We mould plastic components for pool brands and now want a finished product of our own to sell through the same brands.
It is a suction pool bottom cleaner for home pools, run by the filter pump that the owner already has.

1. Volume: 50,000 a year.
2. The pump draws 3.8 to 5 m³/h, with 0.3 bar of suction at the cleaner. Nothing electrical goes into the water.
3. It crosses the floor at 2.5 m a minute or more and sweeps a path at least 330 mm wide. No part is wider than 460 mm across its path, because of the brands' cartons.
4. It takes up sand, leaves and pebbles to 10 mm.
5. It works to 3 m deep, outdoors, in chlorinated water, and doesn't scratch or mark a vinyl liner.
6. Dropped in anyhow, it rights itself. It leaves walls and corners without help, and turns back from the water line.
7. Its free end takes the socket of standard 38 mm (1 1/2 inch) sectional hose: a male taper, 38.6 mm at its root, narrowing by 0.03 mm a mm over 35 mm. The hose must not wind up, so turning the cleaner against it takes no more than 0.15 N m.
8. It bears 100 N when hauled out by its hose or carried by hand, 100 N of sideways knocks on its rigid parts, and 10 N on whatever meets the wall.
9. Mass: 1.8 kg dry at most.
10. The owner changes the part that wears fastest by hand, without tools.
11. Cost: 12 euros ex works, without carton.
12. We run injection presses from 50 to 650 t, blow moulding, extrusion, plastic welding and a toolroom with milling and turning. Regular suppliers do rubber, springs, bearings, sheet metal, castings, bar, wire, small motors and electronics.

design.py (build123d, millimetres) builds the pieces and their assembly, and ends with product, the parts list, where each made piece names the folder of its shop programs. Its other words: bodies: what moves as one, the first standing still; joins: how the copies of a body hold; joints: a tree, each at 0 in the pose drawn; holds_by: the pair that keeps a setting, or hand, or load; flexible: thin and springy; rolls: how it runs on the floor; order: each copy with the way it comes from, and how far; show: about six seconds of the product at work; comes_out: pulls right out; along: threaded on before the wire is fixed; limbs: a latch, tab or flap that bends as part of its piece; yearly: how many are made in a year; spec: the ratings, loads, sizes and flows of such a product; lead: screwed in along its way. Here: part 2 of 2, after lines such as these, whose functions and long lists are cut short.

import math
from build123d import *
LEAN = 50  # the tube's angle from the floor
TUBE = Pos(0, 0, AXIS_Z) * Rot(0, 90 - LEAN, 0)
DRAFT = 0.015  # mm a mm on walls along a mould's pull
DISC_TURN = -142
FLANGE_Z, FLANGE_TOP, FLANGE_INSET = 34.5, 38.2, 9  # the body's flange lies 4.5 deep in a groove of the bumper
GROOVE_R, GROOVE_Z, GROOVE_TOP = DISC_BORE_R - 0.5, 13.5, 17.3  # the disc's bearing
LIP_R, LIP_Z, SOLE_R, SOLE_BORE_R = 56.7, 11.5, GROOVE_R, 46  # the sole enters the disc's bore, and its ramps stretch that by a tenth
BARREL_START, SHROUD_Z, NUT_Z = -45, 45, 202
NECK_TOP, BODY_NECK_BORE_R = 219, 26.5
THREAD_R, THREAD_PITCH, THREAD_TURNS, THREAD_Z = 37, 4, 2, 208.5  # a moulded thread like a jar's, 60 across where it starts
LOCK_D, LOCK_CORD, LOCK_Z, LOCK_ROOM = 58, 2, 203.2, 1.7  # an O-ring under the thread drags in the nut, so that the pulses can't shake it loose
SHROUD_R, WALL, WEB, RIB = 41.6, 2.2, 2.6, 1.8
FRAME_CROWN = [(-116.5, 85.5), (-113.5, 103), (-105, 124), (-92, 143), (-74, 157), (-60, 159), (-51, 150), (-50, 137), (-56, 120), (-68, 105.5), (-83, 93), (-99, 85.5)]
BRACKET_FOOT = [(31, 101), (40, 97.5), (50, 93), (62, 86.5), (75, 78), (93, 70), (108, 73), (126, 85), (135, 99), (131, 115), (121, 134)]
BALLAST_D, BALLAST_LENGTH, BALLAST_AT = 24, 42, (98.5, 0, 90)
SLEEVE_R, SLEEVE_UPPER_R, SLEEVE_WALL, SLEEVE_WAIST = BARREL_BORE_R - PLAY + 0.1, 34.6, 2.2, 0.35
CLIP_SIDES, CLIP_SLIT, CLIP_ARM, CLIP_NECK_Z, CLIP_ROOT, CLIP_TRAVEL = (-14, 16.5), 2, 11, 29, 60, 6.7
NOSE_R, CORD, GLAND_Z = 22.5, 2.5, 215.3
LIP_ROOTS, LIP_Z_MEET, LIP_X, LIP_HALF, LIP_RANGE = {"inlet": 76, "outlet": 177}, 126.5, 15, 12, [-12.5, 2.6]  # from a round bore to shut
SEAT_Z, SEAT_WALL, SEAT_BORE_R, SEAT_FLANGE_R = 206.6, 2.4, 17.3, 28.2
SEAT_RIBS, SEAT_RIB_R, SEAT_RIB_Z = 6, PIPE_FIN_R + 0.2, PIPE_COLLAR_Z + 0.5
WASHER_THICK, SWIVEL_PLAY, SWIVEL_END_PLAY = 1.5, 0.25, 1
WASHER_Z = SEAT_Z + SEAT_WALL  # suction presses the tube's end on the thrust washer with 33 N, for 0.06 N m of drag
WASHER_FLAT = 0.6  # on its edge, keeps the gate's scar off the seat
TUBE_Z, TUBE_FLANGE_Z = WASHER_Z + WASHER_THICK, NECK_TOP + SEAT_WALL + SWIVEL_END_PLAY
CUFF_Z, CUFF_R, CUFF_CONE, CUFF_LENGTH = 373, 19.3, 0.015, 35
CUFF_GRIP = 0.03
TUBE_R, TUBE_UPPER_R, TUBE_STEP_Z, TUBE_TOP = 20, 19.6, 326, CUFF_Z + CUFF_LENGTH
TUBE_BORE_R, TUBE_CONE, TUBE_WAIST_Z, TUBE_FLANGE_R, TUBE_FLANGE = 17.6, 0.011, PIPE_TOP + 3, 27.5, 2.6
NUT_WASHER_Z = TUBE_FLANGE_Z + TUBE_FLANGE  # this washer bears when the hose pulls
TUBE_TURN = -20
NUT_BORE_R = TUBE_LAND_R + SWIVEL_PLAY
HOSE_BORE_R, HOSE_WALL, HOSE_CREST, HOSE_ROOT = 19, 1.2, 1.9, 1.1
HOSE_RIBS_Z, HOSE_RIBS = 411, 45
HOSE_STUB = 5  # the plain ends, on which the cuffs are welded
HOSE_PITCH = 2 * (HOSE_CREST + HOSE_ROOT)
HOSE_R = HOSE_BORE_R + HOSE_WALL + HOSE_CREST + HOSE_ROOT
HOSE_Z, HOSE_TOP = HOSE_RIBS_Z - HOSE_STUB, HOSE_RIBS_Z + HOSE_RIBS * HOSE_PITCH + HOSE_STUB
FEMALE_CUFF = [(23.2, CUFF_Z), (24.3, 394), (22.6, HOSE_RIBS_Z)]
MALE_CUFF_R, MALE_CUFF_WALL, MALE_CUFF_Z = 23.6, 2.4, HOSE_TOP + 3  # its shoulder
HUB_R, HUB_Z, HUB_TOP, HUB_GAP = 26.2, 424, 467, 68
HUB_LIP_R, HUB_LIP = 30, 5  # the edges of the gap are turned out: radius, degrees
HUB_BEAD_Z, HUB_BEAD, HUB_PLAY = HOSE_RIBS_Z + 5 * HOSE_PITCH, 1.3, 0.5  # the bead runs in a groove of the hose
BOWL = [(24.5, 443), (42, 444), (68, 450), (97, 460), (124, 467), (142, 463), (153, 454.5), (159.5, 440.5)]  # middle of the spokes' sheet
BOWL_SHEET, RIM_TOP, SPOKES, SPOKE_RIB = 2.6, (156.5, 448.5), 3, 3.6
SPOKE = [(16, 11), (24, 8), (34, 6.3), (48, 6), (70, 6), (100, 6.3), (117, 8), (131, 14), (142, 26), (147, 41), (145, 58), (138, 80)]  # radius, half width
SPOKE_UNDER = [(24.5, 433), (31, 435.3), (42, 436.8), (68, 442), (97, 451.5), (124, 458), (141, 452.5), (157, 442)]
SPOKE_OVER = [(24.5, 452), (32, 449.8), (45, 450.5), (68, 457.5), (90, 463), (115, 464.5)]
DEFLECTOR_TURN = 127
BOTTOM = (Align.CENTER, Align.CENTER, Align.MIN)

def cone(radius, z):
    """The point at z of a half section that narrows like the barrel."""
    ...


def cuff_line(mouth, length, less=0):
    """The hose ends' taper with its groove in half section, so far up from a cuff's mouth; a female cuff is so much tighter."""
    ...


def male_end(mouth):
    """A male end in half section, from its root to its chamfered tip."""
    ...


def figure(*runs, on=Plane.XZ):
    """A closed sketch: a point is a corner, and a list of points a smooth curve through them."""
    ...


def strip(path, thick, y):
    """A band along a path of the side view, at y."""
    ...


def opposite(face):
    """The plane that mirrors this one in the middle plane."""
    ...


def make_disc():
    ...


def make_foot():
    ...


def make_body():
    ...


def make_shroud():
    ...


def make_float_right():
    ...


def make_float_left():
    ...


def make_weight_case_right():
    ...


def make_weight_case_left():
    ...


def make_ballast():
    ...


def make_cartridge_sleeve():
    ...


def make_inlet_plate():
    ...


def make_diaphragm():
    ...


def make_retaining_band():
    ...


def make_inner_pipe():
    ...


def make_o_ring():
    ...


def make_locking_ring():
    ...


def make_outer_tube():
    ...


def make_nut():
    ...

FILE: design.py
def make_swivel_seat():
    socket, top = TUBE_R + SWIVEL_PLAY, NECK_TOP + SEAT_WALL
    with BuildPart() as rib:
        extrude(figure((SEAT_RIB_R + 0.1, SEAT_RIB_Z), (SEAT_BORE_R + 1, SEAT_RIB_Z), (NOSE_R - 2, SEAT_Z + 0.5), (NOSE_R - 2, WASHER_Z), (SEAT_RIB_R, WASHER_Z)), amount=RIB, both=True)
        flank = Plane(origin=(0, RIB / 2, SEAT_RIB_Z), z_dir=(0, 1, -DRAFT))
        split(bisect_by=flank, keep=Keep.BOTTOM)
        split(bisect_by=opposite(flank), keep=Keep.BOTTOM)
    with BuildPart() as seat:
        revolve(figure((SEAT_BORE_R + 0.1, SEAT_Z), (NOSE_R - 0.8, SEAT_Z), (NOSE_R - 0.1, SEAT_Z + 2), (NOSE_R, NECK_TOP), (SEAT_FLANGE_R, NECK_TOP), (SEAT_FLANGE_R - 0.1, top),
                       (socket + 0.7, top), (socket + 0.07, top - 1), (socket - 0.07, WASHER_Z), (SEAT_BORE_R, WASHER_Z)), Axis.Z)
        # The ribs centre the inner pipe and stop its collar; water passes between them
        with PolarLocations(0, SEAT_RIBS):
            add(rib.part)
    return seat.part


def washer(bore_r, outside_r, z):
    with BuildPart() as ring:
        with Locations((0, 0, z)):
            Cylinder(outside_r, WASHER_THICK, align=BOTTOM)
            Cylinder(bore_r, WASHER_THICK, align=BOTTOM, mode=Mode.SUBTRACT)
    return ring.part


def make_thrust_washer():
    with BuildPart() as ring:
        add(washer(SEAT_BORE_R, TUBE_R, WASHER_Z))
        split(bisect_by=Plane.YZ.offset(TUBE_R - WASHER_FLAT), keep=Keep.BOTTOM)
    return ring.part


def make_nut_washer():
    return washer(NUT_BORE_R, TUBE_FLANGE_R, NUT_WASHER_Z)


def make_female_cuff():
    stub, (mouth, *socket) = HOSE_BORE_R + HOSE_WALL, cuff_line(CUFF_Z, HOSE_Z - CUFF_Z, CUFF_GRIP)
    with BuildPart() as cuff:
        revolve(figure((mouth[0] + 1.2, CUFF_Z), FEMALE_CUFF, (stub + 0.5, HOSE_RIBS_Z), (stub + 0.02, HOSE_RIBS_Z - 1), (stub - 0.03, HOSE_Z), *socket[::-1]), Axis.Z)
    return cuff.part


def make_male_cuff():
    stub, bottom, end = HOSE_BORE_R + HOSE_WALL, HOSE_TOP - HOSE_STUB, male_end(MALE_CUFF_Z)
    bore = CUFF_R - MALE_CUFF_WALL
    with BuildPart() as cuff:
        revolve(figure((stub - 0.03, HOSE_TOP), (stub + 0.02, bottom + 1), (stub + 0.5, bottom), (MALE_CUFF_R, bottom), (MALE_CUFF_R - 0.2, MALE_CUFF_Z - 1), (MALE_CUFF_R - 1.2, MALE_CUFF_Z),
                       *end, (bore - CUFF_CONE * CUFF_LENGTH, end[-1][1]), (bore, MALE_CUFF_Z), (HOSE_BORE_R, HOSE_TOP)), Axis.Z)
    return cuff.part


def hose_line(less):
    """The hose's skin in half section, from below: outside, or so much further in."""
    middle, stub = HOSE_R - HOSE_CREST, HOSE_BORE_R + HOSE_WALL - less
    crest, root, end = HOSE_CREST - less, HOSE_ROOT + less, HOSE_TOP - HOSE_STUB
    with BuildLine() as skin:
        RadiusArc((stub, HOSE_RIBS_Z), (middle, HOSE_RIBS_Z + root), root)
        for k in range(HOSE_RIBS):
            z = HOSE_RIBS_Z + k * HOSE_PITCH
            ThreePointArc((middle, z + root), (middle + crest, z + HOSE_PITCH / 2), (middle, z + HOSE_PITCH - root))
            if k < HOSE_RIBS - 1:
                ThreePointArc((middle, z + HOSE_PITCH - root), (stub, z + HOSE_PITCH), (middle, z + HOSE_PITCH + root))
        RadiusArc((middle, end - root), (stub, end), root)
        Polyline((stub, end), (stub, HOSE_TOP), (0, HOSE_TOP), (0, HOSE_Z), (stub, HOSE_Z), (stub, HOSE_RIBS_Z))
    return Plane.XZ * Face(Wire(skin.edges()))


def make_hose():
    with BuildPart() as hose:
        revolve(hose_line(0), Axis.Z)
        revolve(hose_line(HOSE_WALL), Axis.Z, mode=Mode.SUBTRACT)
    return hose.part


def hub_wedge(degrees, way):
    """Sections of a wedge about the hub's gap, which widens (way 1) or narrows (way -1) from the bead to both ends."""
    sections = []
    for z, wider in ((HUB_Z, 0.8), (HUB_BEAD_Z, 0), (HUB_TOP, 1.2)):
        half = math.radians(degrees / 2 + way * wider / 2)
        sections.append(figure((0, 0), *((-2 * HUB_R * math.cos(half), y * 2 * HUB_R * math.sin(half)) for y in (1, -1)), on=Plane.XY.offset(z)))
    return sections


def make_deflector():
    pitch, bore = 360 / SPOKES, HOSE_R + HUB_PLAY
    with BuildPart() as opening:
        sections = []
        for z, less in ((HUB_Z, -0.3), (HUB_TOP + 8, 0.7)):
            edge = [Vector(r, half - less) for r, half in SPOKE]
            other = [Vector(p.X, -p.Y).rotate(Axis.Z, pitch) for p in edge]
            corner = Vector(2 * BOWL[-1][0], 0).rotate(Axis.Z, pitch / 2)
            sections.append(figure([(p.X, p.Y) for p in edge], (corner.X, corner.Y), [(p.X, p.Y) for p in other[::-1]], on=Plane.XY.offset(z)))
        loft(sections, ruled=True)
        r, z = RIM_TOP
        revolve(figure((0, HUB_Z), (r - 6, HUB_Z), (r - 6, z - 3), (r + 6, z + 3), (r + 6, HUB_TOP + 8), (0, HUB_TOP + 8)), Axis.Z, mode=Mode.INTERSECT)
    with BuildPart() as ribs:
        for path, way, root in ((SPOKE_UNDER, 1, [[(BOWL[-1][0] - 0.7, BOWL[-1][1] + 2), *BOWL[-2::-1]]]), (SPOKE_OVER, -1, BOWL[3::-1])):
            with BuildPart():
                extrude(figure(path, *root), amount=SPOKE_RIB, both=True)
                flank = Plane(origin=(0, SPOKE_RIB / 2, BOWL[2][1]), z_dir=(0, 1, -way * DRAFT))
                split(bisect_by=flank, keep=Keep.BOTTOM)
                split(bisect_by=opposite(flank), keep=Keep.BOTTOM)
    with BuildPart() as lips:
        revolve(figure((HUB_R - 1, HUB_Z), (HUB_LIP_R - 0.3, HUB_Z), (HUB_LIP_R, HUB_BEAD_Z), (HUB_LIP_R - 0.4, HUB_TOP), (HUB_R - 1, HUB_TOP)), Axis.Z)
        loft(hub_wedge(HUB_GAP + 2 * HUB_LIP, -1), ruled=True, mode=Mode.INTERSECT)
    with BuildPart() as hub:
        revolve(figure((bore + 0.3, HUB_Z), (HUB_R - 0.3, HUB_Z), (HUB_R, HUB_BEAD_Z), (HUB_R - 0.4, HUB_TOP), (bore + 0.4, HUB_TOP), (bore, HUB_BEAD_Z + 1.6),
                       (bore - HUB_BEAD, HUB_BEAD_Z + 0.6), (bore - HUB_BEAD, HUB_BEAD_Z - 0.6), (bore, HUB_BEAD_Z - 1.6)), Axis.Z)
        add(lips.part)
        # The hub is slit, and springs open as its bead is pushed over the hose's ribs
        loft(hub_wedge(HUB_GAP, 1), ruled=True, mode=Mode.SUBTRACT)
    with BuildPart() as deflector:
        revolve(strip(BOWL, BOWL_SHEET, 0), Axis.Z)
        with PolarLocations(0, SPOKES):
            add(opening.part, mode=Mode.SUBTRACT)
            add(ribs.part)
        add(hub.part)
    return deflector.part


def on_tube(x, y, z):
    """A point of the tube's frame in the product's."""
    return [round(v, 2) for v in (TUBE * Pos(x, y, z)).position]


if __name__ == "__main__":
    assembly = Compound(children=[
        Rot(0, 0, DISC_TURN) * make_disc(),  # Disc-1
        Location() * make_foot(),  # Foot-1
        TUBE * make_body(),  # Body-1
        TUBE * make_shroud(),  # Shroud-1
        TUBE * make_float_right(),  # Float right-1
        TUBE * make_float_left(),  # Float left-1
        TUBE * make_weight_case_right(),  # Weight case right-1
        TUBE * make_weight_case_left(),  # Weight case left-1
        TUBE * Pos(BALLAST_AT) * Rot(90, 0, 0) * make_ballast(),  # Ballast-1
        TUBE * make_cartridge_sleeve(),  # Cartridge sleeve-1
        TUBE * make_inlet_plate(),  # Inlet plate-1
        TUBE * make_diaphragm(),  # Diaphragm-1
        TUBE * make_retaining_band(),  # Retaining band-1
        TUBE * make_inner_pipe(),  # Inner pipe-1
        TUBE * Pos(0, 0, GLAND_Z + CORD / 2) * make_o_ring(),  # O-ring-1
        TUBE * Pos(0, 0, LOCK_Z + LOCK_CORD / 2) * make_locking_ring(),  # Locking ring-1
        TUBE * make_swivel_seat(),  # Swivel seat-1
        TUBE * make_thrust_washer(),  # Thrust washer-1
        TUBE * Rot(0, 0, TUBE_TURN) * make_outer_tube(),  # Outer tube-1
        TUBE * make_nut_washer(),  # Nut washer-1
        TUBE * make_nut(),  # Nut-1
        TUBE * make_female_cuff(),  # Female cuff-1
        TUBE * make_hose(),  # Hose-1
        TUBE * make_male_cuff(),  # Male cuff-1
        TUBE * Rot(0, 0, DEFLECTOR_TURN) * make_deflector(),  # Deflector-1
    ])

BLUE, WHITE, CREAM = "#2f7ac5 plastic", "#f4f4f1 plastic", "#e9e8de plastic"
ALONG = [round(math.cos(math.radians(LEAN)), 4), 0, round(math.sin(math.radians(LEAN)), 4)]
AGAINST = [-v for v in ALONG]
STRIDE = 17  # mm a pulse, for 3 m a minute
LIPS = [("upper lip", -1), ("lower lip", 1)]
OPEN, SHUT = ({f"{name} {end}": angle for name, _ in LIPS for end in LIP_ROOTS} for angle in LIP_RANGE)

product = {
    "name": "Suction pool bottom cleaner",
    "yearly": 50000,
    "pieces": {
        "Disc": {"folder": "disc", "material": "TPU", "finish": BLUE},
        "Foot": {"folder": "foot", "material": "TPU", "finish": WHITE},
        "Body": {"folder": "body", "material": "ABS", "finish": BLUE},
        "Shroud": {"folder": "shroud", "material": "ABS", "finish": BLUE},
        "Float right": {"folder": "float_right", "material": "ABS", "finish": WHITE},
        "Float left": {"folder": "float_left", "material": "ABS", "finish": WHITE},
        "Weight case right": {"folder": "weight_case_right", "material": "ABS", "finish": WHITE},
        "Weight case left": {"folder": "weight_case_left", "material": "ABS", "finish": WHITE},
        "Ballast": {"folder": "ballast", "material": "mild steel S235", "finish": "zinc steel"},
        "Cartridge sleeve": {"folder": "cartridge_sleeve", "material": "ABS", "finish": CREAM},
        "Inlet plate": {"folder": "inlet_plate", "material": "ABS", "finish": CREAM},
        "Diaphragm": {"folder": "diaphragm", "material": "TPE", "finish": "#d9b56a plastic"},
        "Retaining band": {"folder": "retaining_band", "material": "PP", "finish": WHITE},
        "Inner pipe": {"folder": "inner_pipe", "material": "ABS", "finish": BLUE},
        "O-ring": {"bought": "ORING 45x2.5", "material": "rubber EPDM", "finish": "black rubber"},
        "Locking ring": {"bought": "ORING 58x2", "material": "rubber EPDM", "finish": "black rubber"},
        "Outer tube": {"folder": "outer_tube", "material": "ABS", "finish": CREAM},
        "Nut": {"folder": "nut", "material": "PP", "finish": BLUE},  # PP lets the thread be stripped off its core
        "Swivel seat": {"folder": "swivel_seat", "material": "PP", "finish": WHITE},
        "Thrust washer": {"folder": "thrust_washer", "material": "HDPE", "finish": WHITE},
        "Nut washer": {"folder": "nut_washer", "material": "HDPE", "finish": WHITE},
        # Hose and cuffs are of a polyethylene softened with EVA
        "Hose": {"folder": "hose", "material": "LDPE", "finish": CREAM, "flexible": True},
        "Female cuff": {"folder": "female_cuff", "material": "LDPE", "finish": WHITE},
        "Male cuff": {"folder": "male_cuff", "material": "LDPE", "finish": WHITE},
        "Deflector": {"folder": "deflector", "material": "PP", "finish": BLUE},
    },
    "bodies": {"head": ["Foot-1", "Body-1"], "disc": ["Disc-1"], "hose": ["Outer tube-1", "Nut washer-1", "Female cuff-1", "Hose-1", "Male cuff-1"],
               "deflector": ["Deflector-1"], "nut": ["Nut-1"]},
    "joins": [
        ["Foot-1", "Body-1", "snap"],  # the soft bumper is stretched over the flange
        ["Float left-1", "Float right-1", "weld"],  # with solvent, in the frame
        ["Weight case left-1", "Weight case right-1", "weld"],  # with solvent, in the pocket
        ["Cartridge sleeve-1", "Body-1", "snap"],
        ["Inlet plate-1", "Cartridge sleeve-1", "snap"],
        ["Diaphragm-1", "Inlet plate-1", "snap"],  # folded, and buttoned into the hole
        ["Diaphragm-1", "Inner pipe-1", "snap"],  # stretched over the pipe's barb
        ["Retaining band-1", "Diaphragm-1", "snap"],  # pushed over a soft lip, and squeezes the rubber onto the pipe
        ["O-ring-1", "Cartridge sleeve-1", "press"],  # laid in its gland, where the swivel seat's nose squeezes it by a fifth
        ["Locking ring-1", "Body-1", "press"],  # stretched over the thread onto the neck, where the nut squeezes it by a seventh
        ["Female cuff-1", "Hose-1", "weld"],  # spin welded
        ["Male cuff-1", "Hose-1", "weld"],  # spin welded
        ["Female cuff-1", "Outer tube-1", "snap"],  # twisted on by hand while the other holds the tube's grips
    ],
    "joints": [
        {"name": "disc", "type": "hinge", "on": "head", "moves": "disc", "at": [0, 0, (GROOVE_Z + GROOVE_TOP) / 2], "axis": [0, 0, 1]},
        {"name": "swivel", "type": "hinge", "on": "head", "moves": "hose", "at": on_tube(0, 0, TUBE_FLANGE_Z), "axis": ALONG},
        {"name": "deflector", "type": "hinge", "on": "hose", "moves": "deflector", "at": on_tube(0, 0, HUB_BEAD_Z), "axis": ALONG},
        {"name": "nut", "type": "screw", "on": "head", "moves": "nut", "at": on_tube(0, 0, THREAD_Z), "axis": ALONG, "pitch": THREAD_PITCH,
         "range": [0, 360 * (THREAD_TURNS + 1)], "comes_out": True, "holds_by": ["Locking ring-1", "Nut-1"]},
    ],
    "limbs": [
        # The flow sucks the diaphragm's two lips together, and suction round them pulls them open again.
        *({"name": f"{name} {end}", "of": "Diaphragm-1", "box": [[min(way, way * 20), -LIP_HALF, min(root, LIP_Z_MEET)], [max(way, way * 20), LIP_HALF, max(root, LIP_Z_MEET)]],
           "at": on_tube(way * LIP_X, 0, root), "axis": [0, way if root > LIP_Z_MEET else -way, 0], "range": LIP_RANGE} for name, way in LIPS for end, root in LIP_ROOTS.items()),
        # The diaphragm is changed with the foot on: its inlet is unbuttoned through the mouth, and with nut, tube and seat off it is drawn up by the inner pipe.
        # With the foot peeled off, both buttons are pressed in to draw the cartridge out of the barrel's mouth
        *({"name": name, "of": "Cartridge sleeve-1", "box": [[CLIP_SIDES[0], min(way * 25, way * 45), BARREL_START], [CLIP_SIDES[1], max(way * 25, way * 45), CLIP_ROOT - 1]],
           "at": on_tube(0, way * (cone(SLEEVE_R, CLIP_ROOT)[0] - SLEEVE_WALL), CLIP_ROOT - 1), "axis": [-way * ALONG[2], 0, way * ALONG[0]], "range": [0, CLIP_TRAVEL]}
          for name, way in (("left button", -1), ("right button", 1))),
    ],

    "order": [
        {"group": "cartridge", "steps": [
            {"group": "valve", "steps": [
                {"put": ["Diaphragm-1"]},
                {"put": ["Inlet plate-1"], "from": AGAINST, "travel": 20},
                {"put": ["Inner pipe-1"], "from": ALONG, "travel": 25},
                {"put": ["Retaining band-1"], "from": ALONG, "travel": 195}]},
            {"put": ["Cartridge sleeve-1"]},
            {"put": ["@valve"], "from": AGAINST, "travel": 420}]},
        {"group": "balance", "steps": [
            {"put": ["Shroud-1"]},
            {"put": ["Float right-1", "Weight case right-1"], "from": [0, 1, 0], "travel": 70},
            {"put": ["Ballast-1"], "from": [0, -1, 0], "travel": 90},
            {"put": ["Float left-1", "Weight case left-1"], "from": [0, -1, 0], "travel": 70}]},
        {"group": "leader", "steps": [
            {"put": ["Hose-1"]},
            {"put": ["Deflector-1"], "from": AGAINST, "travel": 85},
            {"put": ["Female cuff-1"], "from": AGAINST, "travel": 15},
            {"put": ["Male cuff-1"], "from": ALONG, "travel": 15}]},
        {"put": ["Body-1"]},
        {"put": ["@balance"], "from": ALONG, "travel": 200},
        {"put": ["@cartridge"], "from": AGAINST, "travel": 430},
        {"put": ["O-ring-1"], "from": ALONG, "travel": 170},
        {"put": ["Locking ring-1"], "from": ALONG, "travel": 180},
        {"put": ["Swivel seat-1"], "from": ALONG, "travel": 180},
        {"put": ["Thrust washer-1"], "from": ALONG, "travel": 180},
        {"put": ["Outer tube-1"], "from": ALONG, "travel": 180},
        {"put": ["Nut washer-1"], "from": ALONG, "travel": 195},
        {"put": ["Nut-1"], "path": [[v * THREAD_PITCH * (THREAD_TURNS + 1.5) for v in ALONG], [v * 210 for v in ALONG]], "lead": THREAD_PITCH, "at": on_tube(0, 0, THREAD_Z)},
        {"put": ["Foot-1"], "from": [0, 0, -1], "travel": 25},
        {"put": ["Disc-1"], "from": [0, 0, -1], "travel": 35},  # pushed up the sole's ramps until it drops into the groove
        {"put": ["@leader"], "from": ALONG, "travel": 50},
    ],
    "rolls": {"along": [1, 0, 0], "wheels": []},  # it has no wheels: each pulse jerks it along on its sole and disc
    "show": [{"move": {"roll": STRIDE * ((k + 1) // 2), **(SHUT if k % 2 else OPEN), "disc": 6 * k, "swivel": 5 * k, "deflector": 10 * k},
              "seconds": 0.17, "steady": True} for k in range(1, 37)],
    # No motors, boards or cables: the pool's pump draws 3.8 to 5 cubic metres an hour through sole, diaphragm, inner pipe, outer tube and hose.
    "spec": {
        "grams": 1600,
        "depth_m": 3,
        "use": "wet, outdoor",
        # 0.3 bar is the pump's suction, not a pressure. The sole lets in pebbles to 10 mm, which pass the waist as it opens, and leaves to the width of its slots;
        # from the mouth on, the open diaphragm and the pipe clear 22 mm
        "flows": [{"of": "water", "bar": 0.3, "in": [LIP_R - 2, 0, LIP_Z / 2], "out": on_tube(0, 0, HOSE_TOP), "bore": 10, "open": OPEN},
                  {"of": "water", "bar": 0.3, "in": [0, 0, FLANGE_Z + 4], "out": on_tube(0, 0, HOSE_TOP), "bore": 22, "open": OPEN}],
        # It is hauled out by its hose, carried by the float's arm, and knocked on tube, weight and deflector
        "loads": [{"on": "Hose-1", "newtons": 100, "way": ALONG},
                  {"on": "Outer tube-1", "newtons": 100, "way": [0, 1, 0], "at": on_tube(0, -TUBE_UPPER_R, CUFF_Z - 5)},
                  {"on": "Shroud-1", "newtons": 100, "way": [0, 0, 1], "at": on_tube(FRAME_CROWN[9][0], 0, FRAME_CROWN[9][1])},
                  {"on": "Shroud-1", "newtons": 100, "way": [0, 1, 0], "at": on_tube(BRACKET_FOOT[6][0], 0, BRACKET_FOOT[6][1])},
                  {"on": "Deflector-1", "newtons": 10, "way": ALONG}],
    },
}
